**Kick-off: corded robotic pool cleaner**

We will supply this cleaner complete to a large pool-equipment manufacturer, who sells it under its own label. Its customers own private pools and want floor, walls and waterline cleaned without standing by. Volume is 12,000 a year.

The factory cost aim is €185, without poolside box and cable. The customer expects 2% off each year, so cost must come out of tooling and assembly as well as purchasing.

**Targets**
- Works to 2.5 m depth, IP68, in chlorinated or salted water of 10 to 35 °C, and lies in the sun between runs.
- Draws 20 m³/h through clean filters, holds back grit of 0.2 mm and stores at least 2.2 litres of dirt.
- The owner empties it from above, without tools.
- Travels at 14 m/min or more, forward and back, and steers itself. The owner can set it to drift sideways along the waterline.
- At most 11 kg without cable. Stowed, it fits within 460 mm width, 510 mm length and 270 mm height.
- It is lifted out full of water: 200 N on whatever the owner holds. It then drains by itself.
- Owners will haul it in by the cable. A pull of 100 N must not reach the electrical connection.
- A child's test finger of 8.6 mm must not reach the pump's moving parts.
- A dealer replaces wearing parts of the running gear with a screwdriver, without opening anything sealed.

**Given interfaces**
- The customer's poolside box gives 24 V at the robot and 150 W.
- The customer's floating cable is 8.5 mm thick, with three cores of 1.5 mm²: plus, minus and data.

We have moulding, machining, sheet metal and assembly in house, and regular suppliers for castings, extrusions, rubber, foam, springs, motors, electronics, coatings and printed prototypes.

# The design

## What the pool asks of the robot

- **Depth.** 2.5 m of water is 0.25 bar on everything sealed.
- **Walls.** The robot must sink, yet weigh little under water. Hollow parts therefore flood, and one sealed volume carries the heavy motors.
- **Lift.** 200 N is 100 N at each side of a handle.
- **Stowing.** A handle tall enough to grip stands 428 mm above the floor. The limit is 270 mm, so it folds.

## Choosing the layout

| Question | Chosen | Rejected, and why |
|---|---|---|
| Drive | One gearmotor per side; a track drives the front and rear half rollers | One motor per half roller: two more gearmotors and two more sealed shafts. One motor for all: the sides cannot turn against each other |
| Filter | Two baskets lifted out from above, pump between them | A bag below: the owner turns over a wet robot |
| Pump | Axial, upright, in the centre | Radial: at 20 m³/h, 0.41 m head and 2,850 rpm the specific speed is about 415, well into the axial range |
| Sealing | One box for three motors and board | A housing for each motor: more gaskets, and leads between them through the water |

The cost aim settles the symmetry. Turned by 180°, one moulding serves both sides or both ends: side covers, pivot plates, lids, baskets, tracks and axle carriers. Handed pieces would need a second tool each.

## Moving 20 m³/h and holding to a wall

I allow 4 kPa for inlets, clean mesh and outlet. That is 0.00556 m³/s × 4,000 Pa = 22 W in the water. The 62 mm impeller is estimated to take 0.145 N m at 2,850 rpm, or 43 W; the motor is rated 0.17 N m. The blades' lead of 48 mm would advance 2.3 m/s, against 1.8 m/s round the hub in the 64 mm duct, which leaves room for slip.

The duct stands 15.5 mm over the motor box. With a basket out, a finger of 8.6 mm would fit through that gap to the impeller, so 24 fins on the box's roof divide it into openings of at most 7.3 mm. They fill a fifth of the gap, and water passes at 2.0 m/s instead of 1.6. What that takes from the flow has to be tested.

The jet leaves upward and presses the robot down: 1,000 × 0.00556² / 0.00306 m² = 10 N. Under water the robot should weigh about 7 N, an estimate still to be tested. To hold on a wall, the jet alone then needs a friction coefficient of 0.7; to climb against about 3 N of drag, 1.0. Foam rings on the brushes must supply that grip, which is to be tested.

Each basket has 12 mesh windows, about 0.07 m² for both baskets, so water passes at 0.08 m/s. The mesh is 180 microns. A rib under the lid stands 0.1 mm over the basket's rim, less than the mesh opening. The rib has no notches for the basket's air: at 2 mm wide they would let grit past. The lid's two vents lie inside the rib instead: air leaves straight to the pool, and while the pump runs, water only enters there. Whether fine dirt stays in when it stops has to be tested. Rubber flaps over the inlets keep the dirt in when the pump stops.

## Driving and steering

| | Needed | Available |
|---|---|---|
| Push | 7 N weight on a wall + about 3 N water drag, plus brushes and cable | 1.27 N m × 18/20 / 0.047 m = 24 N a side, 48 N in all |
| Speed | 14 m/min | 49 rpm × 20/18 × 0.295 m = 16 m/min |
| Pump torque | 0.145 N m | 0.17 N m |

**Track pull.** At the current limit a gearmotor gives 2.4 N m, or 79 N at the pulley's 30.2 mm pitch radius. The track is moulded 1.8% short. This saves a tensioner on each side, which serves the cost aim. Its estimated tension of 43 N is just over half that pull, 40 N, but TPU relaxes, and a run may then go slack at the current limit. The tension that remains must be worked out; if it is too low, the guide wheels must become adjustable.

**Pulley.** It runs in a collar of the chassis and on a stub of the side cover. The motor's shaft only turns it, through a loose hexagon adapter, so track pull stays off the shaft seals. The adapter's 3 mm cross pin carries 2.4 N m / 8 mm = 300 N at each shear face.

**Axles.** Two runs pull 86 N on each end wheel. Taken 36 mm from the carrier's seat, that is 3.1 N m, or 32 MPa in a 10 mm bar.

**Motors.** They are brushed and have no encoders: the board senses a stall by current, which again saves cost.

## Keeping water out and heat down

The box's room holds 2.65 litres and so displaces 26 N of water; the three motors weigh 25 N. Die-cast aluminium would carry heat better, but 0.12 m² of 3.5 mm wall would add about 0.66 kg. That is 6.5 N, which nearly doubles the weight that the jet must hold. I choose glass-filled polypropylene.

At 0.25 bar the long wall, 116 mm high and taken as clamped, sees 0.5 × 0.025 × 116² / 3.5² = 14 MPa. The lid is pressed onto its gasket. Each shaft has two lip seals with grease between them.

The motors take 102 W, of which 56 W leaves by the shafts. The remaining 46 W must pass through the plastic. A fan in the pump motor stirs the air. The controller should stop the motors at 70 °C in the box, but the temperature sensor for that isn't in the model yet.

## A handle that lifts, floats and steers

The handle is a hollow frame with foam floats in its shoulders, and it rests on the bumper at either end of its swing. A web 4.2 mm thick stiffens the grip past the seam. With 200 N at the middle I estimate 26 MPa, to be tested.

Each eye rides on a ball-shaped pin, which has 56 mm of travel in its slot. Pins set at opposite ends turn the handle by atan(56/334) = 9.5°, which makes the robot drift. At 100 N and 9.7 mm the pin sees 1.0 N m; its disc spring's 270 N on a 6.9 mm half width holds 1.9 N m.

## Materials and tools at 12,000 a year

| Pieces | Material | Process, and what it asks |
|---|---|---|
| Chassis, duct, roller cores, slot backers | ABS | Injection moulding; slides for the chassis's side posts |
| Hood, covers, pivot plates, bumper, handle, lid surrounds, grille | ASA, for sun | Injection moulding; walls mostly 2.5 to 3 mm, with draft |
| Lids | Polycarbonate | Injection moulding |
| Wheels, pulleys, bushes, spacers, latches, pivot pins, knobs | Acetal | Injection moulding |
| Motor box, its lid, axle carriers | PP-GF30 | Injection moulding |
| Impeller, cable clamp | PA6-GF30 | Injection moulding |
| Tracks; brushes and knob caps | TPU; TPE | Injection moulding; soft flaps strip from the tool |
| Baskets | PP over polyester mesh | Moulded over die-cut mesh |
| Box gasket; flaps and skirts | EPDM | Pressed; die-cut from sheet |
| Foam rings; handle floats | Foam | Sawn from tube; foamed in a mould |
| Controller board | FR4 | Etched, soldered and coated |
| Axles, adapters, ballast | Stainless 316 | Sawn or turned from bar; adapters slotted, ballast tapped |

The handle's four leg-screw pockets face each other, so they are drilled after moulding. Motors, seals, O-rings, connectors, springs and screws are bought.

## Cable and leads

The cable enters at one side through a rubber sleeve, whose neck is clamped to the deck before the cable reaches its sealed plug. Inside the box, service loops let the leads be plugged in with the lid 100 mm away. Pump and drive plugs differ, so they cannot be swapped.

## Assembly and service

1. Fit ballast, drain flaps and skirts to the chassis.
2. Build and close the motor box; add impeller and duct; screw it in.
3. Fit grille, cable, bumper, pivot plates, baskets, and hood with lids.
4. Fit adapters, pulleys, one side's road wheels and axle carrier, the rollers, then the other side's road wheels and carrier.
5. Lay on the tracks, stretch them with the guide wheels and fit the covers.
6. Fit the handle and its knobs.

A dealer reaches a track through four cover screws. With both tracks off, one more screw frees an axle carrier, and the rollers come off.

## Check against the brief

| Target | Verdict |
|---|---|
| 2.5 m, IP68 | To be tested |
| Water of 10 to 35 °C, chlorine, salt, sun | To be tested |
| 20 m³/h | To be tested with the finger guard in place; 17% torque in hand without it |
| 0.2 mm grit | The 0.18 mm mesh holds it; the rim gap, 0.1 mm as drawn, the basket's unsealed foot, and the lids' vents when the pump stops are to be tested. If grit passes the foot, it needs a gasket |
| 2.2 litres | Met: about 1.3 litres a basket |
| Emptied from above, no tools | Met, with the handle upright |
| 14 m/min | Met at rated speed: 16 m/min |
| Steering and drift | Differential drive and 9.5° provided; drift to be tested |
| Walls and waterline | To be tested; climbing needs a friction coefficient of 1.0. If the foam gives less, the weight must fall or the jet grow |
| 11 kg | Met by estimate: 9.5 kg |
| 460 × 510 × 270 mm | Met: 416 × 455 × 238 mm with the handle's pins in mid-slot; at most about 450 wide and 485 long with them moved |
| 24 V, 150 W | Met: about 102 W running, 127 W with both drives at their current limit |
| 200 N lift, draining | To be tested |
| 100 N cable pull | To be tested |
| 8.6 mm finger | Met with the lids shut: outlet cells narrow to 6.3 mm at most. Met with a lid open and its basket out: the fins under the duct leave 7.3 mm at most |
| Dealer service | Met for tracks, wheels and rollers: only screws to undo, and the motor box stays shut. Open for the chassis's posts and collars, on which wheels and pulleys turn: their wear is to be tested, and they may need replaceable sleeves |
| €185, then 2% off each year | Not costed; symmetry, brushed motors and the short-moulded track serve it. Parts, tools and assembly time must be costed before release, and the yearly savings named |

The robot has four weak spots, and all stay open. No switch stops the pump when a lid is opened; the impeller is guarded from below, but the customer must be asked whether that is enough. The track has no adjustment if it relaxes. The roller bearings run wet and unsealed; if grit wears them too fast, they need seals. A plastic box sheds heat slowly: its temperature in water of 35 °C must be worked out before its mould is ordered, and above 70 °C it needs a metal plate in its wall.

## Open points

Four points hold up moulds:

- **Finger guard.** The moulds of duct, motor box and impeller wait until the flow is tested with printed fins.
- **Box temperature.** The motor box's mould also waits until this is worked out.
- **Running gear.** The moulds of chassis, roller cores and bushes wait until the track's remaining tension is worked out and wear is tested on machined parts.
- **Basket venting.** The lid's mould waits until a printed lid shows whether fine dirt stays in when the pump stops. The other tools wait only for those tests above that printed parts can settle.

design.py (build123d, millimetres) builds the pieces and their assembly, and ends with product, the parts list, where each made piece names the folder of its shop programs. Its other words: bodies: what moves as one, the first standing still; joins: how the copies of a body hold; joints: a tree, each at 0 in the pose drawn; stops: copies that meet at the end of a range; loops: pins that close a linkage; couples: gears, screws, belts and cables; rolls: how it runs on the floor; cables: drawn only; order: each copy with the way it comes from, and how far; show: about six seconds of the product at work; along: threaded on before the wire is fixed; limbs: a latch, tab or flap that bends as part of its piece; yearly: how many are made in a year; spec: the ratings, loads, sizes and flows of such a product; drives: what moves each axis. Part 1 of 4:

FILE: design.py
"""Corded robotic pool cleaner: two tracks, four brushes, one pump, two filter baskets and a folding float handle.

x runs along the rollers, the front is -y, z is up. Pieces on a side of the robot are built with their z pointing outward.
"""

import functools
import math

from build123d import *


# Mouldings
WALL, STOUT, THIN = 2.5, 3, 2  # covers, load-bearing walls, ribs
DRAFT, FINE = 1, 0.6  # degrees: walls; ribs, posts and bores
SHUT_OFF = 4  # degrees: edges along which the halves of a mould shut on each other
CORNER_R, ROOT_R = 1.2, 0.8  # inside corners between walls; roots of ribs and teeth
PLAY, LEAD_IN = 0.3, 0.8
SLOT_FREE = 0.5  # each way: slots take up what two long mouldings shrink differently
GATE_ROOM = 0.6  # over the stub of a sprue, which stands 0.5 proud at most
DRILL_POINT = 118
GATE_W, GATE_H = 12, 1.4  # flat lands where the bumper's shells and the handle are gated
FAR = 500  # reach of a cut that goes right through

# Thread-forming screws, A4 stainless: thread, pilot hole, clearance hole, boss, pocket of the head
HEAVY = dict(d=4.8, pilot=4, clear=5.2, boss=9.6, pocket=9.8)
BIG = dict(d=4.2, pilot=3.3, clear=4.6, boss=8.4, pocket=8.6)
MID = dict(d=3.5, pilot=2.7, clear=3.9, boss=7.5, pocket=7.4)
SMALL = dict(d=2.9, pilot=2.3, clear=3.2, boss=6.2, pocket=6.2)
SCREW_L, BOX_SCREW_L, COVER_SCREW_L, SMALL_SCREW_L = 13, 16, 19, 9.5
BALLAST_SCREW_L, MOTOR_SCREW_L, IMPELLER_SCREW_L = 8, 10, 10

# Rollers
ROLLER_Y, ROLLER_Z = 166, 47
AXLE_D, AXLE_L, AXLE_CHAMFER = 10, 394, 1
SPACER_D, SPACER_T = 72, 6.4
CORE_X, CORE_L, CORE_D, CORE_RIBS, CORE_HUB, CORE_KEY = 3.5, 157, 57, 4, 18.5, 5
BUSH_D, BUSH_L, BUSH_FLANGE, BUSH_LIP = 14, 8, 24, 1.5
BRUSH_L, BRUSH_BASE_R, BRUSH_R, BRUSH_ROWS, BRUSH_GRIP = 155, 31, ROLLER_Z, 10, 0.3
FIN_T, FLAP_PITCH, FLAP_W, FLAP_R, FLAP_SLANT = 1.6, 17, 15, 44, 42
SLIT_PITCH, SLIT_W, SLIT_R = 85, 1.2, 35  # two slits let each fin bend in three lengths
RING_AT, RING_W, RING_BORE_R = 84, 58, 42.5  # from the brush's inner end

# Tracks
PITCH, WHEEL_TEETH, PULLEY_TEETH = 9.5, 18, 20
WHEEL_R, PULLEY_R = (n * PITCH / (2 * math.pi) for n in (WHEEL_TEETH, PULLEY_TEETH))  # pitch radii
TRACK_X, TRACK_W, BAND, LUG_H, TOOTH_H = 165, 22, 3, 3, 2.4
# The track is moulded 1.8% short, so it is drawn into toothed wheels and guide wheels by these. On its wheels it has their pitch, and after
# their play it is 1.4% stretched: 43 N in TPU of 95 Shore A, over half the drive's peak pull of 79 N, so that neither run goes slack
WHEEL_TAKE_UP, GUIDE_TAKE_UP = 1.1, 2.4
WHEEL_X, WHEEL_L, FLANGE_R, SPIGOT_L = CORE_X + CORE_L, 28, 32, 10
DRIVE_Z = 96
GUIDE_Y, GUIDE_Z, GUIDE_R, GUIDE_X, GUIDE_L = 53, 87, 17.5, 164, 21.6
ROAD_Y, ROAD_Z, ROAD_R = 90, 38, 23  # the lower run rolls under two road wheels
CARRIER_LOW_Z, CARRIER_TOP_Z, CARRIER_END_R, CARRIER_SEAT, CARRIER_H = 26, 57, 13, 3.5, 9
HUB_D, HUB_X, PULLEY_WEB_X, STUB_D, HEX_FIT_L, HEX_PLAY = 20, 143, 174, 14.6, 8, 0.3
HEX, ADAPTER_X, ADAPTER_L, ADAPTER_BORE, ADAPTER_BORE_L, ADAPTER_SLOT_W, ADAPTER_SLOT_L = 13, 131.5, 42, 8.2, 10, 3.1, 8

# Chassis
TUB_X, TUB_Y, TUB_LOW_Y, TUB_R = 146, 137, 117.5, 20
FLOOR_Z, KNEE_Z, WAIST_Z, DECK_Z = 15, 65, 95, 143
DECK_Y, DECK_X = 157, 157.5
POST_D, POST_X, POST_BORE_L = 10.8, 188, 43
GUSSET, ROAD_GUSSET = 4, 2.5  # those of the road wheels' posts end short of the tub's corners
GUIDE_POSTS, ROAD_POSTS = ([(s * y, z) for s in (1, -1)] for y, z in ((GUIDE_Y, GUIDE_Z), (ROAD_Y, ROAD_Z)))
CARRIER_POST = (0, ROAD_Z)
POSTS = [*GUIDE_POSTS, *ROAD_POSTS, CARRIER_POST]
INLET_Y, INLET_L, INLET_W = 90, 150, 18
DRAIN_X, DRAIN_Y, DRAIN_W, DRAIN_L, DRAIN_SCREW_Y, DRAIN_SCREW_PITCH = 121, 84, 30, 46, 69, 16
SKIRT_Y, SKIRT_L, SKIRT_H, SKIRT_T, SKIRT_SLOT_H = 72, 196, 12, 2, 5
BALLAST_L, BALLAST_W, BALLAST_T, BALLAST_PITCH = 140, 30, 5, 120  # trims the flooded robot to about 7 N
RUBBER_T = 1.5

# Side covers
COVER_X, COVER_DEEP, COVER_RIM, COVER_EDGE_R = 200, 40, 11, 6
COVER_END_R, COVER_LOW_Z, HUMP_R, HUMP_Z, GUARD_Y, GUARD_Z = 35.5, 21, 118, 17, 188, 70.5

# Hood: a body of revolution about a line across the robot
HOOD_Z, HOOD_R, CROWN_R, SHOULDER_X, SHOULDER_R, HOOD_EDGE_R = 39, 199, 1600, 123.3, 36, 165
OUTLET_D, OUTLET_Z, VENT_X = 64, 211, 39
HOOD_SCREWS = [(i * 110, j * 144) for i in (1, -1) for j in (1, -1)]  # in wells under the lids

# Lids: their z points out of the hood at LID_TILT, their y runs down its slope
LID_TILT, LID_X, LID_TOP, LID_SUNK, LID_OPENS = 32, 109, -58, 0.3, 126.5
FRAME_X, FRAME_TOP, FRAME_IN, FRAME_END = 120, -23, 43, 61.5
MOUTH_X, MOUTH_END, TAIL_GAP = 103, 48, 2.2
HINGE_S, HINGE_H, HINGE_PIN_D, HINGE_PIN_L, EAR_R, EAR_T = -44, 185.6, 3, 16, 3.7, 4.4
TONGUE_L, TONGUE_T = 5, 1.6  # shuts the gap behind the hinge from below
SEAL_H, SEAL_TOP, SEAL_END, SEAL_X, SEAL_T, SEAL_GAP = 184, -39, 23, 99, 1.6, 0.1  # the rib that sits on the basket, closer than the mesh is wide
LID_VENT_X, LID_VENT_S, LID_VENT_D = 8, -35, 3  # inside that rib, at its highest point: the basket's air leaves to the pool
RECESS_PITCH, RECESS_S, RECESS_L, RECESS_W, RECESS_SUNK = 74, 38.5, 14, 3, 0.9  # three along the lid's lower edge
CLIP_XS, CLIP_W, CLIP_T, CLIP_H, CLIP_BARB = (-95, -65, 65, 95), 11, 1.4, 182, 0.9
TAB_X, TAB_W, TAB_S, TAB_H = 80, 12, FRAME_IN + 1.4, CLIP_H - 4  # these go in first, and keep the barbs from sliding off
DOWEL_D, DOWELS = 3, [(i * (LID_X + FRAME_X) / 2, 0) for i in (1, -1)]  # they locate the surround on the lid
LATCH_W, LATCH_END, LATCH_TOP_H = 40, 57, 198.5
LATCH_FOOT_H, LATCH_T, LATCH_LEAN, LATCH_CATCH, LATCH_BARB_W, LATCH_BENDS = 169, 1.6, 2.4, 1.1, 8, 5
LATCH_SCREWS = [(35, 41), (-35, 41)]

# Bumper: a hollow loop that rises at both sides
BUMPER_X, BUMPER_Y, BUMPER_R, BUMPER_RISE, BUMPER_WAVE = 187, 178, 66, 15, 150
BUMPER_W, BUMPER_H, BUMPER_SIDE_H = 39, 34, 30
BUMPER_SCREWS = [(i * x, j * y) for x, y in ((35, BUMPER_Y), (115, BUMPER_Y), (BUMPER_X, 70)) for i in (1, -1) for j in (1, -1)]
BUMPER_VENTS = [(i * x, j * y) for x, y in ((70, 169), (167, 138), (182, 45)) for i in (1, -1) for j in (1, -1)]
LUG_X, LUG_Y, LUG_W = 78, 147, 16
SCALLOP_Y, SCALLOP_Z, SCALLOP_L, SCALLOP_R = 158, 169, 140, 20

# Handle pivots
PIVOT_Z, SLOT_TRAVEL, SLOT_W, SLOT_RIM = 186, 28, 6.3, 14
PLATE_X, PLATE_R, PLATE_Y, PLATE_LOW_Z, RIM_X = 152, 168.4, 128, 114, 157.5
PLATE_SCREWS = [(s * y, z) for y, z in ((62, 131), (98, 121)) for s in (1, -1)]
PLATE_PAD = 4.2  # the plate's thickness under those screws
BACKER_Y, BACKER_H, BACKER_DEEP = 43, 15, 10
EYE_X, EYE_T, EYE_D, EYE_BORE, EYE_FLOAT = 163, 10.4, 26, 17.4, 1  # set 9.5 degrees askew, each eye comes 4 nearer to its slot's rim
BALL_X, BALL_D, NECK_D = 167.2, 17.2, 14  # the eye swings, tilts and slides on this ball
FRICTION_D, FRICTION_CORD, FRICTION_GROOVE_W = 13, 2.5, 3  # O-ring 13 x 2.5, squeezed 12% by the eye
PIVOT_PIN_L, KEY_L, KEY_W, KEY_H, KEY_R, KEY_GAP = 14, 11, SLOT_W, 4.5, 1.5, 5  # the pin's key runs in the slot, parted round the bolt
DISC_D, DISC_BORE, DISC_T, DISC_FREE, DISC_FITTED = 12.5, 6.2, 0.5, 0.85, 0.6  # disc spring DIN 2093 B 12.5 between pin and knob
KNOB_L, KNOB_D, KNOB_RIBS, KNOB_FLOOR, KNOB_BORE, NUT_AF = 42, 21, 12, 18.5, 12.4, 10
BOLT_D, BOLT_L, BOLT_K, NUT_T = 6, 30, 4, 5  # ISO 4017 M6 x 30 in a square nut DIN 557

# Handle, upright, from its pivot. Rows: inner x, inner z, outer x, outer z, half depth, squareness
HANDLE_FOLD = 89.8  # it lies on the bumper at both ends of its swing
HANDLE_ROWS = [
    (0, 190, 0, 216, 13, 0.7),
    (40, 190, 40, 216, 13.6, 0.7),
    (54, 189, 54, 218, 18, 0.74),
    (70, 187, 70, 225, 25, 0.77),
    (90, 185.5, 90, 235.5, 29.5, 0.83),
    (118, 184, 122, 241.5, 31.3, 0.88),
    (140, 181, 160, 242, 32, 0.88),
    (154, 175.5, 193, 238, 32.5, 0.88),
    (162, 168, 204.5, 225, 32, 0.88),
    (168, 157, 207, 197, 30, 0.88),
    (174.5, 130, 205, 146, 25.5, 0.88),
    (178, 92, 201.5, 94, 20, 0.86),
    (176, 62, 195, 56, 15.5, 0.84),
    (170.5, 40, 186.5, 32, 12.5, 0.82),
    (165, 24, 178, 18, 10.5, 0.8),
    (163.4, 11, 173, 10, 7, 0.8),
]
HANDLE_SECTIONS = 44
COLLAR_ROWS = [(163.3, 167.3, 4, 12.2), (164.2, 168.2, 21, 10.3)]  # from the eye up to a step round the leg: inner x, outer x, z, half depth
SEAM_TIP = [(47, 224), (76, 204.5)]  # the line between frame and shell: across the flare,
SEAM_TOP = [(100, 208.5), (140, 211), (180, 207)]  # along the shoulder,
SEAM_LEG = [(188, 198), (189.5, 150), (189.5, 95), (184.5, 58), (178.2, 35), (171, 19)]  # and down the leg
SEAM_GAP, SEAM_R, MITRE, MITRE_ANGLE = 0.1, 40, (186, 204), 55
PANEL_TOP, PANEL_W, PANEL_R, PANEL_LOW, PANEL_LOW_R, PANEL_SUNK, PANEL_PROUD = 223, 43, 12, 62, 6, 1, 1.2
SHOULDER_SCREW_X, SHOULDER_SEAT_Z, LEG_SCREW_ZS, LEG_SEAT_X = 95, 185, (160, 88), 184.5
FLOAT_X, FLOAT_LOW_Z = 100.5, 189
WEB_L, WEB_T, WEB_TOP_Z = 89, 4.2, 215.6  # a web through the grip carries the lift past the seam's dip
TIP_VENT_X, LEG_VENTS, HANDLE_VENT_L = 57.5, [(189.3, 183), (183.5, 54)], 6  # the handle floods through these gaps in its seam

# Motor unit
BOX_X, BOX_Y, BOX_R, BOX_TOP_Z, BOX_Z, BOX_WALL = 117, 48, 3, 153, 37, 3.5  # the room, at its ceiling; its 2.7 litres of air carry the motors' weight
BOX_FLANGE, BOX_SCREW_Y, BOX_SCREW_X, BOX_SCREW_PITCH, BOX_END_SCREW_Y = 16.5, BOX_Y + 11.5, 128.5, 44, 24
BOX_SCREWS = [(BOX_SCREW_PITCH * (k - 2.5), j * BOX_SCREW_Y) for k in range(6) for j in (1, -1)] + [(i * BOX_SCREW_X, j * BOX_END_SCREW_Y) for i in (1, -1) for j in (1, -1)]
BOX_MOUNTS = [(i * BOX_SCREW_X, j * (BOX_SCREW_Y - 1)) for i in (1, -1) for j in (1, -1)]
CORD_D, GROOVE_W, GROOVE_H = 3.5, 4.4, 2.7
SEAT_D, SEAT_H, SEAT_RIB_T, SEAT_RIB_PITCH = 53, 0.8, 1.2, 6.8  # each motor is screwed hard onto a flat seat
SCREW_RING_D, RING_CORD, RING_GROOVE_H, SCREW_GROOVE_D, SCREW_FLANGE = 4, 1.5, 1.15, 7.5, 9.4  # O-ring 4 x 1.5 under an ISO 7380-2 head
SHAFT_D, SHAFT_SUNK, MOTOR_BOSS_D, MOTOR_BOSS_H, MOTOR_PCD, MOTOR_THREAD, MOTOR_THREAD_L = 8, 10, 19, 3, 40, 4, 8
DRIVE_D, DRIVE_L, DRIVE_GEAR_L, DRIVE_SHAFT_L, CROSS_PIN_AT, CROSS_PIN_D, CROSS_PIN_L = 63, 84, 26, 25, 20.5, 3, 12
PUMP_D, PUMP_L, PUMP_SHOULDER, PUMP_TIP_D, PUMP_TIP_L, PUMP_FLAT = 52, 84, 20, 6, 15, 5
TERMINAL_R, TERMINAL_PITCH, TERMINAL_L = 21, 12, 5
SEAL_OD, SEAL_W, SEAL_AT, SEAL_BOSS_D, SEAL_BOSS_L = 22, 5, 3, 29, 13.5  # two shaft seals 8 x 22 x 5 on each shaft, with grease between them
DRIVE_FACE_X, PUMP_FACE_Z = BOX_X - SEAT_H, BOX_TOP_Z - SEAT_H
CABLE_Y, CABLE_D, CABLE_BEND_R = -19, 8.5, 26
CLAMP_X, CLAMP_PITCH, CLAMP_GAP, CLAMP_T, CLAMP_BITE = 147.6, 21, 11.4, 4.4, 0.4
SLEEVE_D, SLEEVE_TIP_D, SLEEVE_FLANGE, SLEEVE_BEND_X = 12, 10, 16, 150
INLET_SOCKET_X, PANEL_THREAD, PANEL_THREAD_L, SOCKET_FLANGE, SOCKET_NUT_AF, SOCKET_NUT_T, CUP_R, CUP_L = 62, 17, 10, 25, 21, 4, 3.5, 5  # M17 x 1
PANEL_FLAT, SOCKET_RING_D, SOCKET_GROOVE_D = 7.7, 18, 21.6  # the flat keeps the socket from turning; O-ring 18 x 1.5
MATE_THREAD, MATE_LOW, MATE_TOP, COUPLING_D, ELBOW_D, ELBOW_H, ELBOW_L = 20, 4, 13, 25, 20, 30, 36  # M20 x 1
BOARD_L, BOARD_W, BOARD_R, BOARD_T, BOARD_Z, BOARD_HOLE = 150, 58, 3, 1.6, 42, 3.2
BOARD_SCREWS = [(i * 70, j * 24) for i in (1, -1) for j in (1, -1)] + [(0, 24), (0, -24)]
VH_PITCH, VH_HOLE, VH_BASE_H, VH_PLUG_H = 3.96, 1.7, 3.2, 13.3  # JST VH
XH_PITCH, XH_HOLE, XH_BASE_H, XH_PLUG_H = 2.5, 1, 2, 7.8  # JST XH, so that no gearmotor goes onto the pump's socket
SOCKETS = {"J1": (22, -21, 3, "VH"), "J2": (22, 21, 2, "XH"), "J3": (-22, -21, 2, "XH"), "J4": (-22, 21, 2, "VH")}  # x, y, poles, series
SERIES = {"VH": (VH_PITCH, VH_HOLE, VH_BASE_H + VH_PLUG_H), "XH": (XH_PITCH, XH_HOLE, XH_BASE_H + XH_PLUG_H)}  # pitch, hole, height with the plug
SACHET, SACHET_X, SACHET_GRIP = (28, 44, 12), 96, 0.6

# Pump
IMPELLER_D, IMPELLER_HUB_D, IMPELLER_H, BLADES, BLADE_LEAD, BLADE_T = 62, 14, 18, 4, 48, 2  # 20 m3/h against the 4 kPa of inlets, clean mesh and outlet: 0.145 N m at 2850 rpm
DUCT_Z, DUCT_SCREWS = 172, [(i * 37, j * 23) for i in (1, -1) for j in (1, -1)]
FINGER_FINS, FINGER_FIN_R, FINGER_FIN_L = 24, 35.5, 4  # under the duct's edge, 7.3 apart at most: with a basket out, a child's finger stops here
GRILLE_H, GRILLE_D, GRILLE_VANES, GRILLE_VANE_T, GRILLE_RINGS = 10, 68, 12, 1.7, (20, 35, 50)  # no cell is over 6.5 wide: a child's finger, 8.6, stays out

# Filter baskets
BASKET_X, BASKET_IN_Y, BASKET_OUT_Y, BASKET_FLARE, BASKET_R, BASKET_PULL = 96.5, 69, 106.5, 3.2, 6, 8
MESH_L, MESH_H, MESH_T, MESH_Z, MESH_LAP, MESH_BAR = 180, 124, 0.5, 44, 5, 5
BASKET_GATE_Y = (INLET_Y + INLET_W / 2 + BASKET_OUT_Y) / 2  # in the middle of the foot, between inlet and outer wall
RIM_LIP_H, RIM_LIP_PLAY, RIM_LIP_LEANS = 2.5, 0.4, (15, LID_TILT + 3)  # inner and outer lip; both lean away from the lid's rib, and lead it on
CHIMNEY_H, INLET_SCREW_Y, INLET_SCREW_XS = 12, 76, (-60, 0, 60)

UP = (Align.CENTER, Align.CENTER, Align.MIN)
DOWN = (Align.CENTER, Align.CENTER, Align.MAX)
TURNS = (Rot(0, 0, 0), Rot(0, 0, 180))  # right then left; rear then front
OVER = Rot(180, 0, 0)
LID_PLACE = Pos(0, 0, HOOD_Z) * Rot(-LID_TILT, 0, 0)
HANDLE_PLACE = Pos(0, 0, PIVOT_Z) * Rot(-HANDLE_FOLD, 0, 0)
INSIDE_Z = FLOOR_Z + STOUT
BOX_LID_Z = BOX_Z - GROOVE_H - BOX_WALL


def slope(degrees):
    return math.tan(math.radians(degrees))


def side(x, y=0, z=0):
    """A place on the right side of the robot, its z pointing outward and its y up."""
    return Location(Plane((x, y, z), x_dir=(0, 1, 0), z_dir=(1, 0, 0)))


def block(x0, x1, y0, y1, z0, z1):
    return Solid.make_box(x1 - x0, y1 - y0, z1 - z0, Plane((x0, y0, z0)))


def rod(d, z0, z1):
    return Solid.make_cylinder(d / 2, abs(z1 - z0), Plane((0, 0, min(z0, z1))))


def peg(d, z0, z1, draft=FINE):
    """A post, or the pin that cores a hole: d across at z0, narrowing toward z1."""
    length = abs(z1 - z0)
    return Solid.make_cone(d / 2, d / 2 - length * slope(draft), length, Plane((0, 0, z0), z_dir=(0, 0, z1 - z0)))


def pilot(size, z0, z1):
    """The cored hole that a thread-forming screw enters at z0."""
    return peg(size["pilot"] + 0.1, z0, z1)


def lead_in(d, z, way):
    """The chamfer of a bore d across that begins at z and runs that way along z."""
    return peg(d + 2 * LEAD_IN, z, z + way * (LEAD_IN + 0.2), 45)


def pad(length, width, z0, z1, radius=0, draft=FINE):
    """A rib, pad or pocket: length by width at z0, narrowing toward z1."""
    with BuildPart() as part:
        with BuildSketch(Plane((0, 0, z0), x_dir=(1, 0, 0), z_dir=(0, 0, z1 - z0))):
            RectangleRounded(length, width, radius) if radius else Rectangle(length, width)
        extrude(amount=abs(z1 - z0), taper=draft)
    return part.part


def slotted(d, z0, z1, free=SLOT_FREE, draft=0):
    """The pin that cores a hole d across at z0, drawn out by free each way along x."""
    with BuildPart() as part:
        with BuildSketch(Plane((0, 0, z0), x_dir=(1, 0, 0), z_dir=(0, 0, z1 - z0))):
            SlotCenterToCenter(2 * free, d) if free else Circle(d / 2)
        extrude(amount=abs(z1 - z0), taper=draft)
    return part.part


def level(part, z):
    """The flat faces of a part that lie at z."""
    return part.faces().filter_by(Plane.XY).filter_by_position(Axis.Z, z - 0.01, z + 0.01)


def roots(faces):
    """The edges round all that stands on these faces."""
    return [edge for face in faces for wire in face.inner_wires() for edge in wire.edges()]


def cells(count, inner, outer, rib, z0, z1, radius, turn=0, draft=FINE):
    """The pockets between a hub, a rim and their ribs, with round corners: these sizes at z0, narrowing toward z1. One rib lies at turn."""
    with BuildPart() as pocket:
        add(peg(outer, z0, z1, draft))
        add(peg(inner, z0, z1, -draft), mode=Mode.SUBTRACT)
        for angle, way in ((0, 1), (360 / count, -1)):  # the flanks of two ribs
            with Locations(Rot(0, 0, angle) * Pos(0, way * (outer + rib) / 2)):
                add(pad(2 * outer, outer, z0, z1, draft=draft), mode=Mode.INTERSECT)
        fillet(pocket.edges().filter_by_position(Axis.Z, min(z0, z1) + 1, max(z0, z1) - 1), radius)
    return [Rot(0, 0, turn + 360 * k / count) * pocket.part for k in range(count)]


def oval(a, b, half, square):
    """A closed section from point a to point b and half to each side of them: square 0 is an ellipse, 0.9 a well-rounded box."""
    a, b, half = Vector(a), Vector(b), Vector(half)

    def point(degrees):
        t = math.radians(degrees)
        swell = math.sqrt(2 / (1 + math.sqrt(1 - (square * math.sin(2 * t)) ** 2)))
        return (a + b) / 2 + ((b - a) / 2 * math.cos(t) + half * math.sin(t)) * swell

    way = (point(135.5) - point(134.5)) * 15
    return Wire([Edge.make_spline([point(135 + 15 * k) for k in range(25)], [way, way], parameters=list(range(25)), scale=False)])


def eased(rows, count):
    """Rows at even steps, on curves that pass through the given ones and never overshoot them."""
    steps = [(math.dist(a[:2], b[:2]) + math.dist(a[2:4], b[2:4])) / 2 for a, b in zip(rows, rows[1:])]
    rates = [[(v - u) / h for u, v in zip(a, b)] for a, b, h in zip(rows, rows[1:], steps)]
    slopes = [rates[0], *([2 * p * q / (p + q) if p * q > 0 else 0 for p, q in zip(a, b)] for a, b in zip(rates, rates[1:])), rates[-1]]
    out = []
    for i in range(count):
        s, k = i * sum(steps) / (count - 1), 0
        while k < len(steps) - 1 and s > steps[k]:
            s, k = s - steps[k], k + 1
        t, h = s / steps[k], steps[k]
        out.append([(1 + 2 * t) * (1 - t) ** 2 * a + t * (1 - t) ** 2 * h * p + t * t * (3 - 2 * t) * b + t * t * (t - 1) * h * q for a, b, p, q in zip(rows[k], rows[k + 1], slopes[k], slopes[k + 1])])
    return out


# ---------------------------------------------------------------- chassis


@functools.cache
def tub_body(inset=0):
    """The tub's outside, or the room that lies inset within it. It is narrow between the rollers and steps out above them."""
    levels = [(FLOOR_Z + inset, TUB_LOW_Y), (KNEE_Z + inset / 3, TUB_LOW_Y), (WAIST_Z + inset / 3, TUB_Y), (DECK_Z + inset, TUB_Y)]
    with BuildPart() as body:
        for z, half in levels:
            less = inset + (DECK_Z - z) * slope(DRAFT)
            with BuildSketch(Plane.XY.offset(z)):
                RectangleRounded(2 * (TUB_X - less), 2 * (half - less), TUB_R - less)
        loft(ruled=True)
        fillet(body.edges().group_by(Axis.Z)[0], 2 * WALL - inset)
    return body.part


DECK_R = BUMPER_R - BUMPER_Y + DECK_Y  # the deck's corners run parallel to the bumper's
DECK_L = 2 * (BUMPER_X - BUMPER_R + DECK_R)
TUB_ROOT_X = TUB_X - STOUT
DRAIN_SCREWS = [(i * DRAIN_X + k * DRAIN_SCREW_PITCH / 2, j * DRAIN_SCREW_Y) for i in (1, -1) for j in (1, -1) for k in (1, -1)]
LUG_SCREWS = [(i * LUG_X, j * LUG_Y) for i in (1, -1) for j in (1, -1)]
CLAMP_SCREWS = [(CLAMP_X, CABLE_Y + j * CLAMP_PITCH / 2) for j in (1, -1)]
CABLE_Z, CLAMP_Z = DECK_Z + CLAMP_GAP / 2, DECK_Z + CLAMP_GAP


def chassis_post(gusset):
    """A post with four gussets that stand so far out from it. Its z is the robot's x."""
    with BuildPart() as post:
        add(peg(POST_D, TUB_ROOT_X, POST_X))
        for turn in (45, 135):
            add(pad(POST_D + 2 * gusset, THIN, TUB_ROOT_X, GUIDE_X - PLAY), rotation=(0, 0, turn))
        fillet(post.edges().filter_by(GeomType.BSPLINE), CORNER_R)
    return post.part


def chassis_side():
    """What stands on one side wall: posts, the pulley's collar and the fender. Its z is the robot's x."""
    with BuildPart() as part:
        for posts, gusset in (([*GUIDE_POSTS, CARRIER_POST], GUSSET), (ROAD_POSTS, ROAD_GUSSET)):
            with Locations(*posts):
                add(chassis_post(gusset))
        with Locations(*PLATE_SCREWS):
            add(peg(BIG["boss"], TUB_ROOT_X, PLATE_X))
        with Locations((0, DRIVE_Z)):
            add(peg(HUB_D + 2 * STOUT + 0.4, TUB_ROOT_X, WHEEL_X - PLAY))
        with BuildSketch(Plane.XY.offset(TUB_ROOT_X)):
            with Locations((0, HUMP_Z)):
                Circle(HUMP_R)
                Circle(HUMP_R - WALL, mode=Mode.SUBTRACT)
            with Locations((0, ROLLER_Z + COVER_END_R + 2)):
                Rectangle(FAR, FAR, align=(Align.CENTER, Align.MAX), mode=Mode.SUBTRACT)
        extrude(amount=COVER_X - COVER_DEEP - PLAY - TUB_ROOT_X, taper=FINE)
    return part.part


def make_chassis():
    with BuildPart() as tub:
        add(tub_body())
        fittings = side(0) * chassis_side()
        add([turn * fittings for turn in TURNS])
        fillet(roots(tub.faces().filter_by(GeomType.PLANE)), ROOT_R)
        with BuildSketch(Plane.XY.offset(DECK_Z)):  # deck for hood and bumper, cut back for the pivot plates
            RectangleRounded(DECK_L, 2 * DECK_Y, DECK_R)
            Rectangle(2 * DECK_X, FAR, mode=Mode.INTERSECT)
            with Locations((PLATE_X + 10, 0), (-PLATE_X - 10, 0)):
                Rectangle(20, 2 * (PLATE_Y + PLAY), mode=Mode.SUBTRACT)
        extrude(amount=-STOUT)
        with Locations(*LUG_SCREWS, *HOOD_SCREWS):
            add(peg(MID["boss"], DECK_Z - 1, DECK_Z - SCREW_L))
        fillet(roots(level(tub, DECK_Z - STOUT)), STOUT / 2)
        with Locations(*CLAMP_SCREWS):
            add(peg(MID["boss"], DECK_Z - 1, CLAMP_Z))
        with Locations((CLAMP_X, CABLE_Y)):  # bites into the cable's sleeve from below
            add(pad(THIN, CLAMP_PITCH - MID["boss"] - 1, DECK_Z, DECK_Z + CLAMP_BITE, draft=20))
        with Locations((THIN / 2 + 0.1 - PLATE_X, -CABLE_Y)):  # shuts the left pivot plate's notch, where no cable runs
            add(pad(THIN, SLEEVE_D + 4, DECK_Z - 1, CLAMP_Z + 2))
        add(tub_body(STOUT), mode=Mode.SUBTRACT)
        with Locations(*BOX_MOUNTS):
            add(peg(BIG["boss"] + 0.4, INSIDE_Z - 1, BOX_Z))
        with Locations(*DRAIN_SCREWS):
            add(peg(SMALL["boss"], INSIDE_Z - 1, FLOOR_Z + SMALL_SCREW_L + 1))
        for j in (1, -1):
            with Locations(*[(i * (BASKET_X + 1.6), j * INLET_Y) for i in (1, -1)]):  # ribs round the basket's foot
                add(pad(THIN, 24, INSIDE_Z - 1, INSIDE_Z + 8))
            with Locations(*[(i * 70, j * y) for i in (1, -1) for y in (BASKET_IN_Y - 1.6, BASKET_OUT_Y + 2)]):
                add(pad(30, THIN, INSIDE_Z - 1, INSIDE_Z + 4))
            with Locations((0, j * SKIRT_Y)):  # slot of the suction skirt
                add(pad(SKIRT_L + 2 * THIN, SKIRT_T + 2 * THIN, FLOOR_Z + 1, FLOOR_Z - SKIRT_SLOT_H))
        add(pad(12, STOUT, FLOOR_Z + 1, FLOOR_Z - SKIRT_SLOT_H, 1, DRAFT))  # the sprue feeds this rib
        fillet(roots(level(tub, FLOOR_Z)), CORNER_R)
        fillet(roots(level(tub, INSIDE_Z)), 2 * PLAY)  # ends at the basket's foot
        for j in (1, -1):
            with Locations((0, j * SKIRT_Y)):
                add(pad(SKIRT_L + 0.4, SKIRT_T - 0.45, FLOOR_Z - SKIRT_SLOT_H, FLOOR_Z), mode=Mode.SUBTRACT)
            with Locations((0, j * BASKET_GATE_Y)):  # takes the stub of the basket's sprue
                add(peg(6, INSIDE_Z, INSIDE_Z - GATE_ROOM - 0.2, 20), mode=Mode.SUBTRACT)
            with BuildSketch(Plane.XY.offset(FLOOR_Z)):  # inlet, and the drain grilles at both ends of it
                with Locations((0, j * INLET_Y)):
                    RectangleRounded(INLET_L, INLET_W, 4)
                with Locations((DRAIN_X, j * (DRAIN_Y + 4)), (-DRAIN_X, j * (DRAIN_Y + 4))):
                    with GridLocations(8, 0, 3, 1):
                        SlotOverall(DRAIN_L - 18, 5, rotation=90)
            extrude(amount=STOUT, mode=Mode.SUBTRACT)
        with Locations(*LUG_SCREWS, *HOOD_SCREWS):
            add(pilot(MID, DECK_Z, DECK_Z - SCREW_L + 1.5), mode=Mode.SUBTRACT)
        with Locations(*CLAMP_SCREWS):
            add(pilot(MID, CLAMP_Z, CLAMP_Z + CLAMP_T - SCREW_L - 0.6), mode=Mode.SUBTRACT)
        with Locations(*BOX_MOUNTS):
            add(pilot(BIG, BOX_Z, INSIDE_Z), mode=Mode.SUBTRACT)
        with Locations(*DRAIN_SCREWS):
            add(pilot(SMALL, FLOOR_Z, FLOOR_Z + SMALL_SCREW_L - 0.5), mode=Mode.SUBTRACT)
        with GridLocations(BALLAST_PITCH, 0, 2, 1):
            add(rod(4.5, FLOOR_Z, INSIDE_Z), mode=Mode.SUBTRACT)
        for turn in TURNS:
            with Locations(*[turn * side(0, y, z) for y, z in POSTS]):
                add(pilot(HEAVY, POST_X, POST_X - POST_BORE_L), mode=Mode.SUBTRACT)
            with Locations(*[turn * side(0, y, z) for y, z in PLATE_SCREWS]):
                add(pilot(BIG, PLATE_X, TUB_ROOT_X - 2), mode=Mode.SUBTRACT)
            with Locations(turn * side(0, 0, DRIVE_Z)):
                add([peg(HUB_D + PLAY, WHEEL_X, TUB_ROOT_X - 2), lead_in(HUB_D + PLAY, WHEEL_X, -1)], mode=Mode.SUBTRACT)
    return tub.part


def make_cable_clamp():
    """Squeezes the cable, in its sleeve, onto the deck."""
    with BuildPart() as clamp:
        add(pad(MID["boss"] + 0.6, CLAMP_PITCH + MID["boss"] + 1, 0, CLAMP_T, 3, DRAFT))
        add(pad(THIN, CLAMP_PITCH - MID["boss"] - 1, 0, -CLAMP_BITE, draft=20))  # bites into the sleeve
        with GridLocations(0, CLAMP_PITCH, 1, 2):
            add(peg(MID["clear"] + 0.1, CLAMP_T, 0), mode=Mode.SUBTRACT)
    return clamp.part


@functools.cache
def cover_body(inset=0):
    """A side cover's outside, or its room; z = 0 is its outer face."""
    with BuildPart() as body:
        with BuildSketch(Plane.XY.offset(-COVER_DEEP - inset)) as outline:
            with Locations((0, HUMP_Z)):
                Circle(HUMP_R)
            with Locations((0, ROLLER_Z)):
                Rectangle(FAR, FAR, align=(Align.CENTER, Align.MAX), mode=Mode.SUBTRACT)
                SlotCenterToCenter(2 * ROLLER_Y, 2 * COVER_END_R)
            with Locations((0, COVER_LOW_Z)):
                Rectangle(2 * ROLLER_Y, 40, align=(Align.CENTER, Align.MAX), mode=Mode.SUBTRACT)
            with Locations((ROLLER_Y, ROLLER_Z), (-ROLLER_Y, ROLLER_Z)):
                Circle(COVER_END_R)
            fillet([v for v in outline.vertices() if abs(v.X) < ROLLER_Y - 1 and (abs(v.Y - COVER_LOW_Z) < 0.01 or abs(v.Y - ROLLER_Z - COVER_END_R) < 0.01)], 28)
            if inset:
                offset(amount=-inset * (1 - slope(DRAFT)))
        extrude(amount=COVER_DEEP, taper=DRAFT)
        fillet(body.edges().group_by(Axis.Z)[-1], COVER_EDGE_R - inset)
    return body.part


def cover_skirt_cut():
    """All that is cut from the deep skirt, so that only the mudguard over the track is left of it."""
    with BuildPart() as cut:
        add(block(-FAR, FAR, -FAR / 2, FAR / 2, -2 * COVER_DEEP, -COVER_RIM))
        with Locations((0, GUARD_Z + FAR / 2)):
            add(pad(2 * GUARD_Y, FAR, -COVER_RIM, -2 * COVER_DEEP, draft=SHUT_OFF), mode=Mode.SUBTRACT)
    return cut.part


def post_socket(z, free=0):
    """Takes the end of a post that reaches up to z: a round seat, or a slot that is free by so much each way."""
    d = POST_D - 0.7
    return slotted(d, z, z - 2, free).fuse(slotted(d + 2 * LEAD_IN, z - 2, z - 2 + LEAD_IN, free, 45))


def cover_vent():
    """Lets the air out at the top of the hump."""
    return Pos(0, HUMP_Z + HUMP_R - 2) * pad(14, 9, 0.5, -COVER_EDGE_R - 2, 2, SHUT_OFF)


def make_side_cover():
    """Its upper bosses sit on the guide wheels' posts, one in a round seat and one in a slot; its lower ones on the axle carrier. It keeps the axles in."""
    post, stub = POST_X - COVER_X, -COVER_RIM - 8
    with BuildPart() as cover:
        add(cover_body())
        add(cover_body(WALL), mode=Mode.SUBTRACT)
        add(cover_skirt_cut(), mode=Mode.SUBTRACT)
        with Locations((0, ROLLER_Z + 14)):
            add(pad(2 * (ROLLER_Y - 12), THIN - 0.4, -1, -COVER_RIM + 1))
        with Locations((0, DRIVE_Z)):  # outer journal of the drive pulley
            add(peg(STUB_D, -1, stub))
            chamfer(cover.edges().filter_by(GeomType.CIRCLE).filter_by_position(Axis.Z, stub - 0.01, stub + 0.01), LEAD_IN)
            add(peg(STUB_D - 2 * THIN, stub, -WALL), mode=Mode.SUBTRACT)
            add(peg(HUB_D, -1, -COVER_RIM).cut(peg(STUB_D - 1, 0, -COVER_RIM - 1)))
        for posts, foot, end in ((GUIDE_POSTS, post, post - 2), (ROAD_POSTS, post + CARRIER_SEAT, post + CARRIER_SEAT)):
            with Locations(*posts):
                add(peg(HEAVY["pocket"] + 2 * WALL + 0.2, -1, end))
                add([peg(HEAVY["pocket"], 0, foot + WALL), slotted(HEAVY["clear"], 0, foot)], mode=Mode.SUBTRACT)
        fillet(roots(level(cover, -WALL)), ROOT_R)
        for at, free in zip(GUIDE_POSTS, (0, SLOT_FREE)):
            with Locations(at):
                add(post_socket(post, free), mode=Mode.SUBTRACT)
        add(cover_vent(), mode=Mode.SUBTRACT)
    return cover.part


def make_axle_carrier():
    """Seats both axles on one side and bears the track's pull between them, with the side cover on or off."""
    axles = [(s * ROLLER_Y, ROLLER_Z) for s in (1, -1)]
    back, knee = CARRIER_SEAT - WALL, ROAD_Y + 12
    with BuildPart() as carrier:
        with BuildSketch(Plane.XY.offset(back)) as outline:
            half = [(knee, CARRIER_LOW_Z), (ROLLER_Y + CARRIER_END_R, ROLLER_Z - CARRIER_END_R + 3), (ROLLER_Y + CARRIER_END_R, CARRIER_TOP_Z)]
            Polygon(*half, *[(-y, z) for y, z in reversed(half)], align=None)
            fillet(outline.vertices(), CARRIER_END_R - 4)
        extrude(amount=CARRIER_H - 1 - back, taper=DRAFT)
        with BuildSketch(Plane.XY.offset(CARRIER_H)):
            add(outline.sketch_local)
            offset(amount=-THIN)
        extrude(amount=CARRIER_SEAT - CARRIER_H, taper=DRAFT, mode=Mode.SUBTRACT)
        with Locations(*axles):
            add(peg(AXLE_D + 2 * WALL + 1.8, back, CARRIER_H - 0.5))
            add([peg(AXLE_D + 0.35, back, CARRIER_H), lead_in(AXLE_D + 0.35, back, 1)], mode=Mode.SUBTRACT)
        for posts, free in (([CARRIER_POST], 0), (ROAD_POSTS, SLOT_FREE)):  # the middle post locates it; the outer ones, in slots, keep it level
            with Locations(*posts):
                add(slotted(POST_D + 2 * THIN, back, -2, free, FINE))
                add([post_socket(0, free), slotted(HEAVY["clear"], 0, CARRIER_SEAT, free)], mode=Mode.SUBTRACT)
    return carrier.part


def make_pivot_plate():
    """The dark arch under the hood's edge, with the handle's slot; z = 0 is its inner face."""
    with BuildPart() as plate:
        with BuildSketch():
            with Locations((0, HOOD_Z)):
                Circle(PLATE_R)
            half = [(PLATE_Y - 22, PLATE_LOW_Z), (PLATE_Y, DECK_Z - STOUT), (PLATE_Y, FAR)]
            Polygon(*half, *[(-y, z) for y, z in reversed(half)], align=None, mode=Mode.INTERSECT)
            with Locations((0, HUMP_Z)):
                Circle(HUMP_R + PLAY, mode=Mode.SUBTRACT)
            with Locations((CABLE_Y, CABLE_Z - 10)):
                SlotCenterToCenter(20, SLEEVE_D + 0.3, rotation=90, mode=Mode.SUBTRACT)
            with Locations((BACKER_Y, PIVOT_Z), (-BACKER_Y, PIVOT_Z)):
                Circle(MID["clear"] / 2, mode=Mode.SUBTRACT)
        extrude(amount=STOUT)
        with Locations(*PLATE_SCREWS):
            add(peg(BIG["pocket"] + 0.4, STOUT, PLATE_PAD, 5))
            add(rod(BIG["clear"], 0, PLATE_PAD), mode=Mode.SUBTRACT)
        with Locations((0, PIVOT_Z)):
            add(pad(2 * SLOT_TRAVEL + SLOT_RIM, SLOT_RIM, STOUT, RIM_X - PLATE_X, radius=SLOT_RIM / 2 - 0.5, draft=3))
            add(pad(2 * SLOT_TRAVEL + KEY_L + 0.2, SLOT_W + 0.2, RIM_X - PLATE_X, 0, KEY_R), mode=Mode.SUBTRACT)
        with Locations((BACKER_Y, PIVOT_Z), (-BACKER_Y, PIVOT_Z)):
            add(peg(MID["pocket"] + 3.6, STOUT, STOUT + 2).cut(rod(MID["pocket"], 0, 2 * STOUT)))
    return plate.part


def make_slot_backer():
    """Shuts the slot from inside and guides the square nut; z = 0 lies on the pivot plate."""
    length, deep = 2 * SLOT_TRAVEL + NUT_AF + 4, BOLT_L - KNOB_FLOOR - RIM_X + PLATE_X + 0.6
    with BuildPart() as backer:
        add([pad(2 * BACKER_Y + 12, BACKER_H + 3, 0, -THIN, 5, DRAFT), pad(length + 2 * THIN, BACKER_H, 0, -deep - THIN, 4, DRAFT)])
        add(pad(length, NUT_AF + 0.7, 0, -deep, 2, DRAFT), mode=Mode.SUBTRACT)
        with GridLocations(2 * BACKER_Y, 0, 2, 1):
            add(peg(MID["boss"], -1, -BACKER_DEEP - 3, DRAFT))
        fillet([*roots(level(backer, -THIN)), *level(backer, -deep).edges()], THIN / 2)
        with GridLocations(2 * BACKER_Y, 0, 2, 1):
            add(pilot(MID, 0, -BACKER_DEEP - 1), mode=Mode.SUBTRACT)
    return backer.part


# ---------------------------------------------------------------- hood and lids


@functools.cache
def dome(depth=0):
    """All that lies deeper than depth under the hood's skin, about the x axis."""
    lean = math.asin(SHOULDER_X / (CROWN_R - SHOULDER_R))
    centre, r = Vector(SHOULDER_X, HOOD_R - CROWN_R + (CROWN_R - SHOULDER_R) * math.cos(lean)), SHOULDER_R - depth
    start, middle, end = (centre + Vector(math.sin(a), math.cos(a)) * r for a in (lean, math.pi / 4, math.pi / 2))
    flip = lambda p: Vector(-p.X, p.Y)
    with BuildPart() as body:
        with BuildSketch():
            with BuildLine():
                ThreePointArc(flip(start), (0, HOOD_R - depth), start)
                ThreePointArc(start, middle, end)
                Polyline(end, (end.X, 10), (-end.X, 10), flip(end))
                ThreePointArc(flip(end), flip(middle), flip(start))
            make_face()
        revolve(axis=Axis.X, revolution_arc=180)
    return body.part


def hood_dome(depth=0):
    return Pos(0, 0, HOOD_Z) * dome(depth)


def lid_outline(grow, low=120):
    """The lid's outline with its wide lower half, as a prism along the lid's z."""
    with BuildPart() as prism:
        with BuildSketch(Plane.XY.offset(low)):
            with Locations((0, LID_TOP - (TAIL_GAP if grow > 0 else 0))):
                Rectangle(2 * (LID_X + grow), FRAME_END - LID_TOP, align=(Align.CENTER, Align.MIN))
            with Locations((0, (FRAME_TOP + FRAME_END) / 2)):
                RectangleRounded(2 * (FRAME_X + grow), FRAME_END - FRAME_TOP + 2 * grow, 2 + grow)
        extrude(amount=HOOD_R + 10 - low)
    return prism.part


HINGE_Y, HINGE_Z = tuple((LID_PLACE * Pos(0, HINGE_S, HINGE_H)).position)[1:]
LEDGE = LID_SUNK + WALL + 0.1  # depth of the ledge that the lid lies on
LEDGE_Y = 78  # where the ledge begins
WING_H = HOOD_R - LEDGE - FRAME_X ** 2 / (2 * CROWN_R) - FRAME_TOP ** 2 / (2 * HOOD_R)  # the ledge at the wing's corner
SADDLE_X = LID_X + 4  # the hinge pin lies on the hood inside this, and under it outside
SADDLE_END = Plane((SADDLE_X, 0, HINGE_Z), z_dir=(1, 0, -slope(SHUT_OFF)))


def under_ledge():
    """The hood is stepped down within this, under a lid's edges."""
    return (LID_PLACE * block(-FRAME_X - STOUT, FRAME_X + STOUT, LID_TOP, FRAME_END + STOUT, 140, HOOD_R + 1)).cut(block(-FAR, FAR, 0, LEDGE_Y, 0, FAR))


def lid_recess():
    """What one lid takes out of the hood, in the lid's coordinates."""
    ledge = Rot(LID_TILT, 0, 0) * dome(LEDGE)
    with BuildPart() as recess:
        add(lid_outline(0.5))
        add(ledge, mode=Mode.SUBTRACT)
        fillet(recess.edges().filter_by(GeomType.BSPLINE).filter_by_position(Axis.Y, FRAME_TOP + 2, FAR), ROOT_R)
        with BuildPart():
            with BuildSketch(Plane.YZ):  # room for the lid's wings as they swing
                with Locations(Pos(FRAME_TOP - 0.5, WING_H) * Rot(0, 0, LID_TILT + 2)):
                    Rectangle(5, 10, align=(Align.MIN, Align.MIN))
            extrude(amount=FRAME_X + 0.5, both=True)
            add(ledge, mode=Mode.SUBTRACT)
        add(block(-MOUTH_X, MOUTH_X, LID_TOP, MOUTH_END, 150, HOOD_R))
        add(block(-LID_X - 0.5, LID_X + 0.5, LID_TOP - TAIL_GAP, 0, 150, HOOD_R).cut(LID_PLACE.inverse() * under_ledge()))
    return recess.part


def lug_notches():
    """The bumper's lugs pass under the hood's skirt."""
    return [Pos(x, math.copysign(DECK_Y, y)) * pad(LUG_W + 1.6, 8, DECK_Z, DECK_Z + STOUT + PLAY, draft=SHUT_OFF) for x, y in LUG_SCREWS]


def make_hood():
    slot, pin_end = HINGE_PIN_D + 0.2, LID_X - EAR_T + HINGE_PIN_L + 0.6
    under_skin = hood_dome(WALL + 1)
    with BuildPart() as room:
        add(hood_dome(WALL))
        add(pad(DECK_L - 2 * WALL, 2 * (DECK_Y - WALL), DECK_Z - 1, FAR / 2, DECK_R - WALL, DRAFT), mode=Mode.INTERSECT)
        add([turn * under_ledge().cut(hood_dome(LEDGE + WALL)) for turn in TURNS], mode=Mode.SUBTRACT)
        step = room.edges(Select.NEW).filter_by(lambda edge: abs(edge.center().Y) > LEDGE_Y + 1 and edge.length > FRAME_END)
        fillet(step.filter_by(lambda edge: not under_skin.is_inside(edge.center())), CORNER_R)  # where the step meets the skin
    with BuildPart() as hood:
        add(hood_dome())
        add(pad(DECK_L, 2 * DECK_Y, DECK_Z, FAR / 2, DECK_R, DRAFT), mode=Mode.INTERSECT)
        add(room.part, mode=Mode.SUBTRACT)
        add(side(0, 0, HOOD_Z) * rod(2 * HOOD_EDGE_R, -FAR, FAR), mode=Mode.SUBTRACT)
        with BuildPart():  # outlet well, screw bosses and hinge blocks hang from the skin
            add(peg(OUTLET_D + 2 * WALL + 1, HOOD_Z + HOOD_R, OUTLET_Z, DRAFT))
            with Locations(*HOOD_SCREWS):
                add(peg(MID["pocket"] + 2 * WALL + 0.6, DECK_Z + 40, DECK_Z))
            with GridLocations(LID_X + pin_end + THIN, 2 * HINGE_Y, 2, 2):
                add(pad(pin_end + THIN - LID_X, slot + 2 * WALL, HINGE_Z + 10, HINGE_Z - slot / 2 - WALL))
            add(hood_dome(1), mode=Mode.INTERSECT)
        fillet(hood.edges(Select.NEW).filter_by_position(Axis.Y, -LEDGE_Y, LEDGE_Y), CORNER_R)  # roots of the well and the hinge blocks
        add([turn * LID_PLACE * lid_recess() for turn in TURNS], mode=Mode.SUBTRACT)
        add(peg(OUTLET_D + 1, HOOD_Z + HOOD_R + 1, OUTLET_Z, DRAFT), mode=Mode.SUBTRACT)
        with GridLocations(2 * VENT_X, 0, 2, 1):
            add(rod(2, OUTLET_Z, FAR), mode=Mode.SUBTRACT)
        with Locations(*HOOD_SCREWS):
            add(peg(MID["pocket"] + 0.6, DECK_Z + 30, DECK_Z + STOUT), mode=Mode.SUBTRACT)
            add(rod(MID["clear"], DECK_Z, DECK_Z + STOUT), mode=Mode.SUBTRACT)
        for x, way in ((LID_X - 1, 1), (pin_end, -1)):  # a saddle open upward, then one open downward
            with BuildPart(mode=Mode.PRIVATE) as saddles:
                with BuildSketch(Plane.YZ.offset(x)):
                    with Locations((HINGE_Y, HINGE_Z + way * 5), (-HINGE_Y, HINGE_Z + way * 5)):
                        SlotCenterToCenter(10, slot, rotation=90)
                extrude(amount=way * HINGE_PIN_L)
                split(bisect_by=SADDLE_END, keep=Keep.BOTTOM if way > 0 else Keep.TOP)
            add([turn * saddles.part for turn in TURNS], mode=Mode.SUBTRACT)
        add(lug_notches(), mode=Mode.SUBTRACT)
    return hood.part


TONGUE_SUNK = WALL + 0.1
LATCH_FACE = MOUTH_END - PLAY  # the spring leaf's outer face
LATCH_BASE_W = LATCH_W + 0.4  # the pad is LATCH_W wide where it passes the lid
CATCH_H = math.sqrt((HOOD_R - LEDGE - WALL - 0.3) ** 2 - (MOUTH_END + LATCH_CATCH) ** 2) - 0.35

def lid_tongue():
    with BuildPart() as tongue:
        add(block(-LID_X + PLAY, LID_X - PLAY, LID_TOP - TONGUE_L, LID_TOP + WALL, 150, HOOD_R))
        add(dome(TONGUE_SUNK + TONGUE_T), mode=Mode.SUBTRACT)
        add(dome(LID_SUNK + 1), mode=Mode.INTERSECT)
        add(block(-FAR, FAR, -FAR, LID_TOP + 0.1, 150, FAR).cut(dome(TONGUE_SUNK)), mode=Mode.SUBTRACT)
    return tongue.part


def latch_well():
    """A wall and two cheeks. With the latch's foot and leaf they shut its slot off from the pump's suction.."""
    cheek, back = LATCH_W / 2 + LATCH_BARB_W + PLAY, FRAME_IN - 1.3
    with BuildPart() as well:
        with Locations((0, back)):
            add(pad(2 * LATCH_SCREWS[0][0], THIN + PLAY, HOOD_R, LATCH_FOOT_H))
        for i in (1, -1):
            with BuildPart():
                with BuildSketch(Plane.YZ):
                    Polygon((back, LATCH_FOOT_H), (LATCH_FACE - LATCH_LEAN, LATCH_FOOT_H), (LATCH_FACE - 0.2, CATCH_H), (LATCH_FACE, HOOD_R), (back, HOOD_R), align=None)
                extrude(amount=FAR, both=True)
                add(Pos(i * (cheek + THIN / 2), back) * pad(THIN + 0.1, 20, HOOD_R, LATCH_FOOT_H), mode=Mode.INTERSECT)
    return well.part


def make_lid():
    with BuildPart() as lid:
        with BuildPart():
            with Locations((0, (SEAL_TOP + SEAL_END) / 2)):  # this frame sits on the basket's rim
                add(pad(2 * SEAL_X + 0.4, SEAL_END - SEAL_TOP + 0.4, HOOD_R, SEAL_H, BASKET_R))
                add(pad(2 * (SEAL_X - SEAL_T), SEAL_END - SEAL_TOP - 2 * SEAL_T, SEAL_H, HOOD_R, BASKET_R - SEAL_T), mode=Mode.SUBTRACT)
            add(latch_well())
            with Locations((73, FRAME_IN - 1), (-73, FRAME_IN - 1)):  # the surround clips under these
                add(pad(56, THIN + PLAY, HOOD_R, CLIP_H))
            with Locations(*LATCH_SCREWS):
                add(peg(SMALL["boss"] + 0.6, HOOD_R, LATCH_FOOT_H))
                add(pilot(SMALL, LATCH_FOOT_H, LATCH_FOOT_H + 22), mode=Mode.SUBTRACT)
            for i in (1, -1):
                with BuildSketch(Plane.YZ.offset(i * (LID_X - PLAY))):
                    with Locations((HINGE_S, HINGE_H + 5)):
                        SlotCenterToCenter(10, 2 * EAR_R, rotation=90)
                extrude(amount=-i * EAR_T)
            add(dome(LID_SUNK + 1), mode=Mode.INTERSECT)
        add(lid_outline(0).intersect(dome(LID_SUNK))[0].cut(dome(LID_SUNK + WALL)))
        add(lid_tongue())
        with BuildPart(mode=Mode.SUBTRACT):
            with Locations((0, RECESS_S)), GridLocations(RECESS_PITCH, 0, 3, 1):
                add(pad(RECESS_L, RECESS_W, HOOD_R - 2, SEAL_H))
            add(dome(LID_SUNK + RECESS_SUNK), mode=Mode.SUBTRACT)
        with Locations((LID_VENT_X, LID_VENT_S), (-LID_VENT_X, LID_VENT_S)):
            add(rod(LID_VENT_D, SEAL_H, HOOD_R), mode=Mode.SUBTRACT)
        with Locations(side(0, HINGE_S, HINGE_H)):
            add([rod(HINGE_PIN_D, i * (LID_X - EAR_T - 1), i * (LID_X + 1)) for i in (1, -1)], mode=Mode.SUBTRACT)
        add([block(x - CLIP_W / 2 - PLAY, x + CLIP_W / 2 + PLAY, FRAME_IN + 0.1, FRAME_IN + CLIP_T + 1.2, CLIP_H, HOOD_R) for x in CLIP_XS], mode=Mode.SUBTRACT)
        with Locations(*DOWELS):
            add(rod(DOWEL_D + 0.2, SEAL_H, HOOD_R), mode=Mode.SUBTRACT)
        with Locations((TAB_X, TAB_S, TAB_H), (-TAB_X, TAB_S, TAB_H)):
            Box(TAB_W + 2 * PLAY, THIN + 0.1, HOOD_R - TAB_H, align=UP, mode=Mode.SUBTRACT)
        add(block(-LATCH_W / 2 - PLAY, LATCH_W / 2 + PLAY, FRAME_IN, LATCH_END + PLAY, SEAL_H - 2, HOOD_R), mode=Mode.SUBTRACT)
    return lid.part


def clip_taper(x):
    """The room between the flanks of the surround's clip at x."""
    return Pos(x, FRAME_IN) * pad(CLIP_W, 8, HOOD_R + 1, CLIP_H - 3, draft=SHUT_OFF)


def make_lid_surround():
    root, catch = FRAME_IN + 0.2, CLIP_H - 0.15
    with BuildPart() as frame:
        with BuildSketch(Plane.XY.offset(150)):
            with Locations((0, (FRAME_TOP + FRAME_END) / 2)):
                RectangleRounded(2 * FRAME_X, FRAME_END - FRAME_TOP, 2)
            with Locations((0, root)):
                Rectangle(2 * LID_X, FAR, align=(Align.CENTER, Align.MAX), mode=Mode.SUBTRACT)
                Rectangle(LATCH_W + 2 * PLAY, 2 * (LATCH_END + PLAY - root), mode=Mode.SUBTRACT)
        extrude(amount=60)
        add(dome(LID_SUNK - 0.05), mode=Mode.SUBTRACT)
        with Locations(*DOWELS):
            add(peg(DOWEL_D, HOOD_R - 3, HOOD_R - 6.2))
        with Locations((TAB_X, TAB_S), (-TAB_X, TAB_S)):
            add(pad(TAB_W, THIN, HOOD_R, TAB_H))
        for x in CLIP_XS:
            with BuildPart():
                with BuildSketch(Plane.YZ.offset(x)):
                    Polygon((root + 0.05, HOOD_R), (FRAME_IN, catch), (root - CLIP_BARB, catch), (root - CLIP_BARB, catch - 0.6), (root + 0.4, CLIP_H - 2.6),
                            (root + CLIP_T - 0.2, CLIP_H - 2.6), (root + CLIP_T + 0.1, HOOD_R), align=None)
                extrude(amount=CLIP_W, both=True)
                add(clip_taper(x), mode=Mode.INTERSECT)
        add(dome(LID_SUNK - WALL - 0.05), mode=Mode.INTERSECT)
    return frame.part


def pad_taper():
    """The room between the flanks of the latch's pad, along which its mould shuts."""
    return Pos(0, LATCH_FACE) * pad(LATCH_BASE_W, 30, CATCH_H, LATCH_TOP_H + 1, draft=SHUT_OFF - 1)


def make_latch():
    """A leaf that stands on its foot under the lid. The finger pushes the pad uphill, and both barbs leave the hood's ledge."""
    root, foot, barb = LATCH_FACE - LATCH_LEAN, LATCH_FOOT_H - WALL, MOUTH_END + LATCH_CATCH
    back, (screw_x, screw_y) = LATCH_FACE - LATCH_T, LATCH_SCREWS[0]
    leaf = [(back, CATCH_H), (root - LATCH_T, LATCH_FOOT_H), (root, LATCH_FOOT_H)]
    with BuildPart() as latch:
        with BuildSketch(Plane.XY.offset(foot)):
            with Locations((0, screw_y)):
                RectangleRounded(2 * screw_x + 8, 2 * (root - screw_y), 2)
            with Locations(*LATCH_SCREWS):
                Circle(SMALL["clear"] / 2, mode=Mode.SUBTRACT)
        extrude(amount=WALL)
        for i in (1, -1):
            with BuildSketch(Plane.YZ.offset(i * (LATCH_W / 2 + LATCH_BARB_W))):
                Polygon(*leaf, (LATCH_FACE - 0.6, CATCH_H - 4.5), (barb, CATCH_H - 0.8), (barb, CATCH_H), align=None)
            extrude(amount=-i * (LATCH_BARB_W - (LATCH_BASE_W - LATCH_W) / 2))
        with BuildSketch(Plane.YZ):
            Polygon(*leaf, (LATCH_FACE, CATCH_H), align=None)
        extrude(amount=LATCH_BASE_W / 2, both=True)
        with BuildPart():
            with BuildSketch(Plane.YZ):
                top, lip = LATCH_TOP_H, LATCH_END - THIN
                Polygon(leaf[0], (LATCH_FACE, CATCH_H), (LATCH_FACE + 0.15, top - WALL), (lip - 0.1, top - WALL - 1.6), (lip, top - 8.5), (LATCH_END, top - 8.5),
                        (LATCH_END - 0.1, top - 3), (LATCH_END - 1, top - 2), (back + 1, top), (back + 0.2, top - 0.8), align=None)
            extrude(amount=LATCH_W, both=True)
            add(pad_taper(), mode=Mode.INTERSECT)
    return latch.part


def make_outlet_grille():
    """Guide vanes and finger guard over the impeller; z = 0 is its top."""
    easing = GRILLE_H * slope(DRAFT)
    with BuildPart() as grille:
        add(peg(GRILLE_D, 0, -GRILLE_H, DRAFT))
        add(peg(GRILLE_RINGS[0] - 3, -GRILLE_H, -THIN, DRAFT), mode=Mode.SUBTRACT)
        fillet(level(grille, -THIN).edges(), ROOT_R)
        for inner, outer in zip(GRILLE_RINGS, (*[d - 3 for d in GRILLE_RINGS[1:]], GRILLE_D - 2 * WALL)):
            add(cells(GRILLE_VANES, inner - 2 * easing, outer, GRILLE_VANE_T - 2 * easing, -GRILLE_H, 0, ROOT_R, 15, DRAFT), mode=Mode.SUBTRACT)
        with PolarLocations(GRILLE_D / 2, 4):  # keyed by the duct's ribs
            add(pad(2.2, THIN + 0.4, -GRILLE_H, -GRILLE_H / 2), mode=Mode.SUBTRACT)
    return grille.part
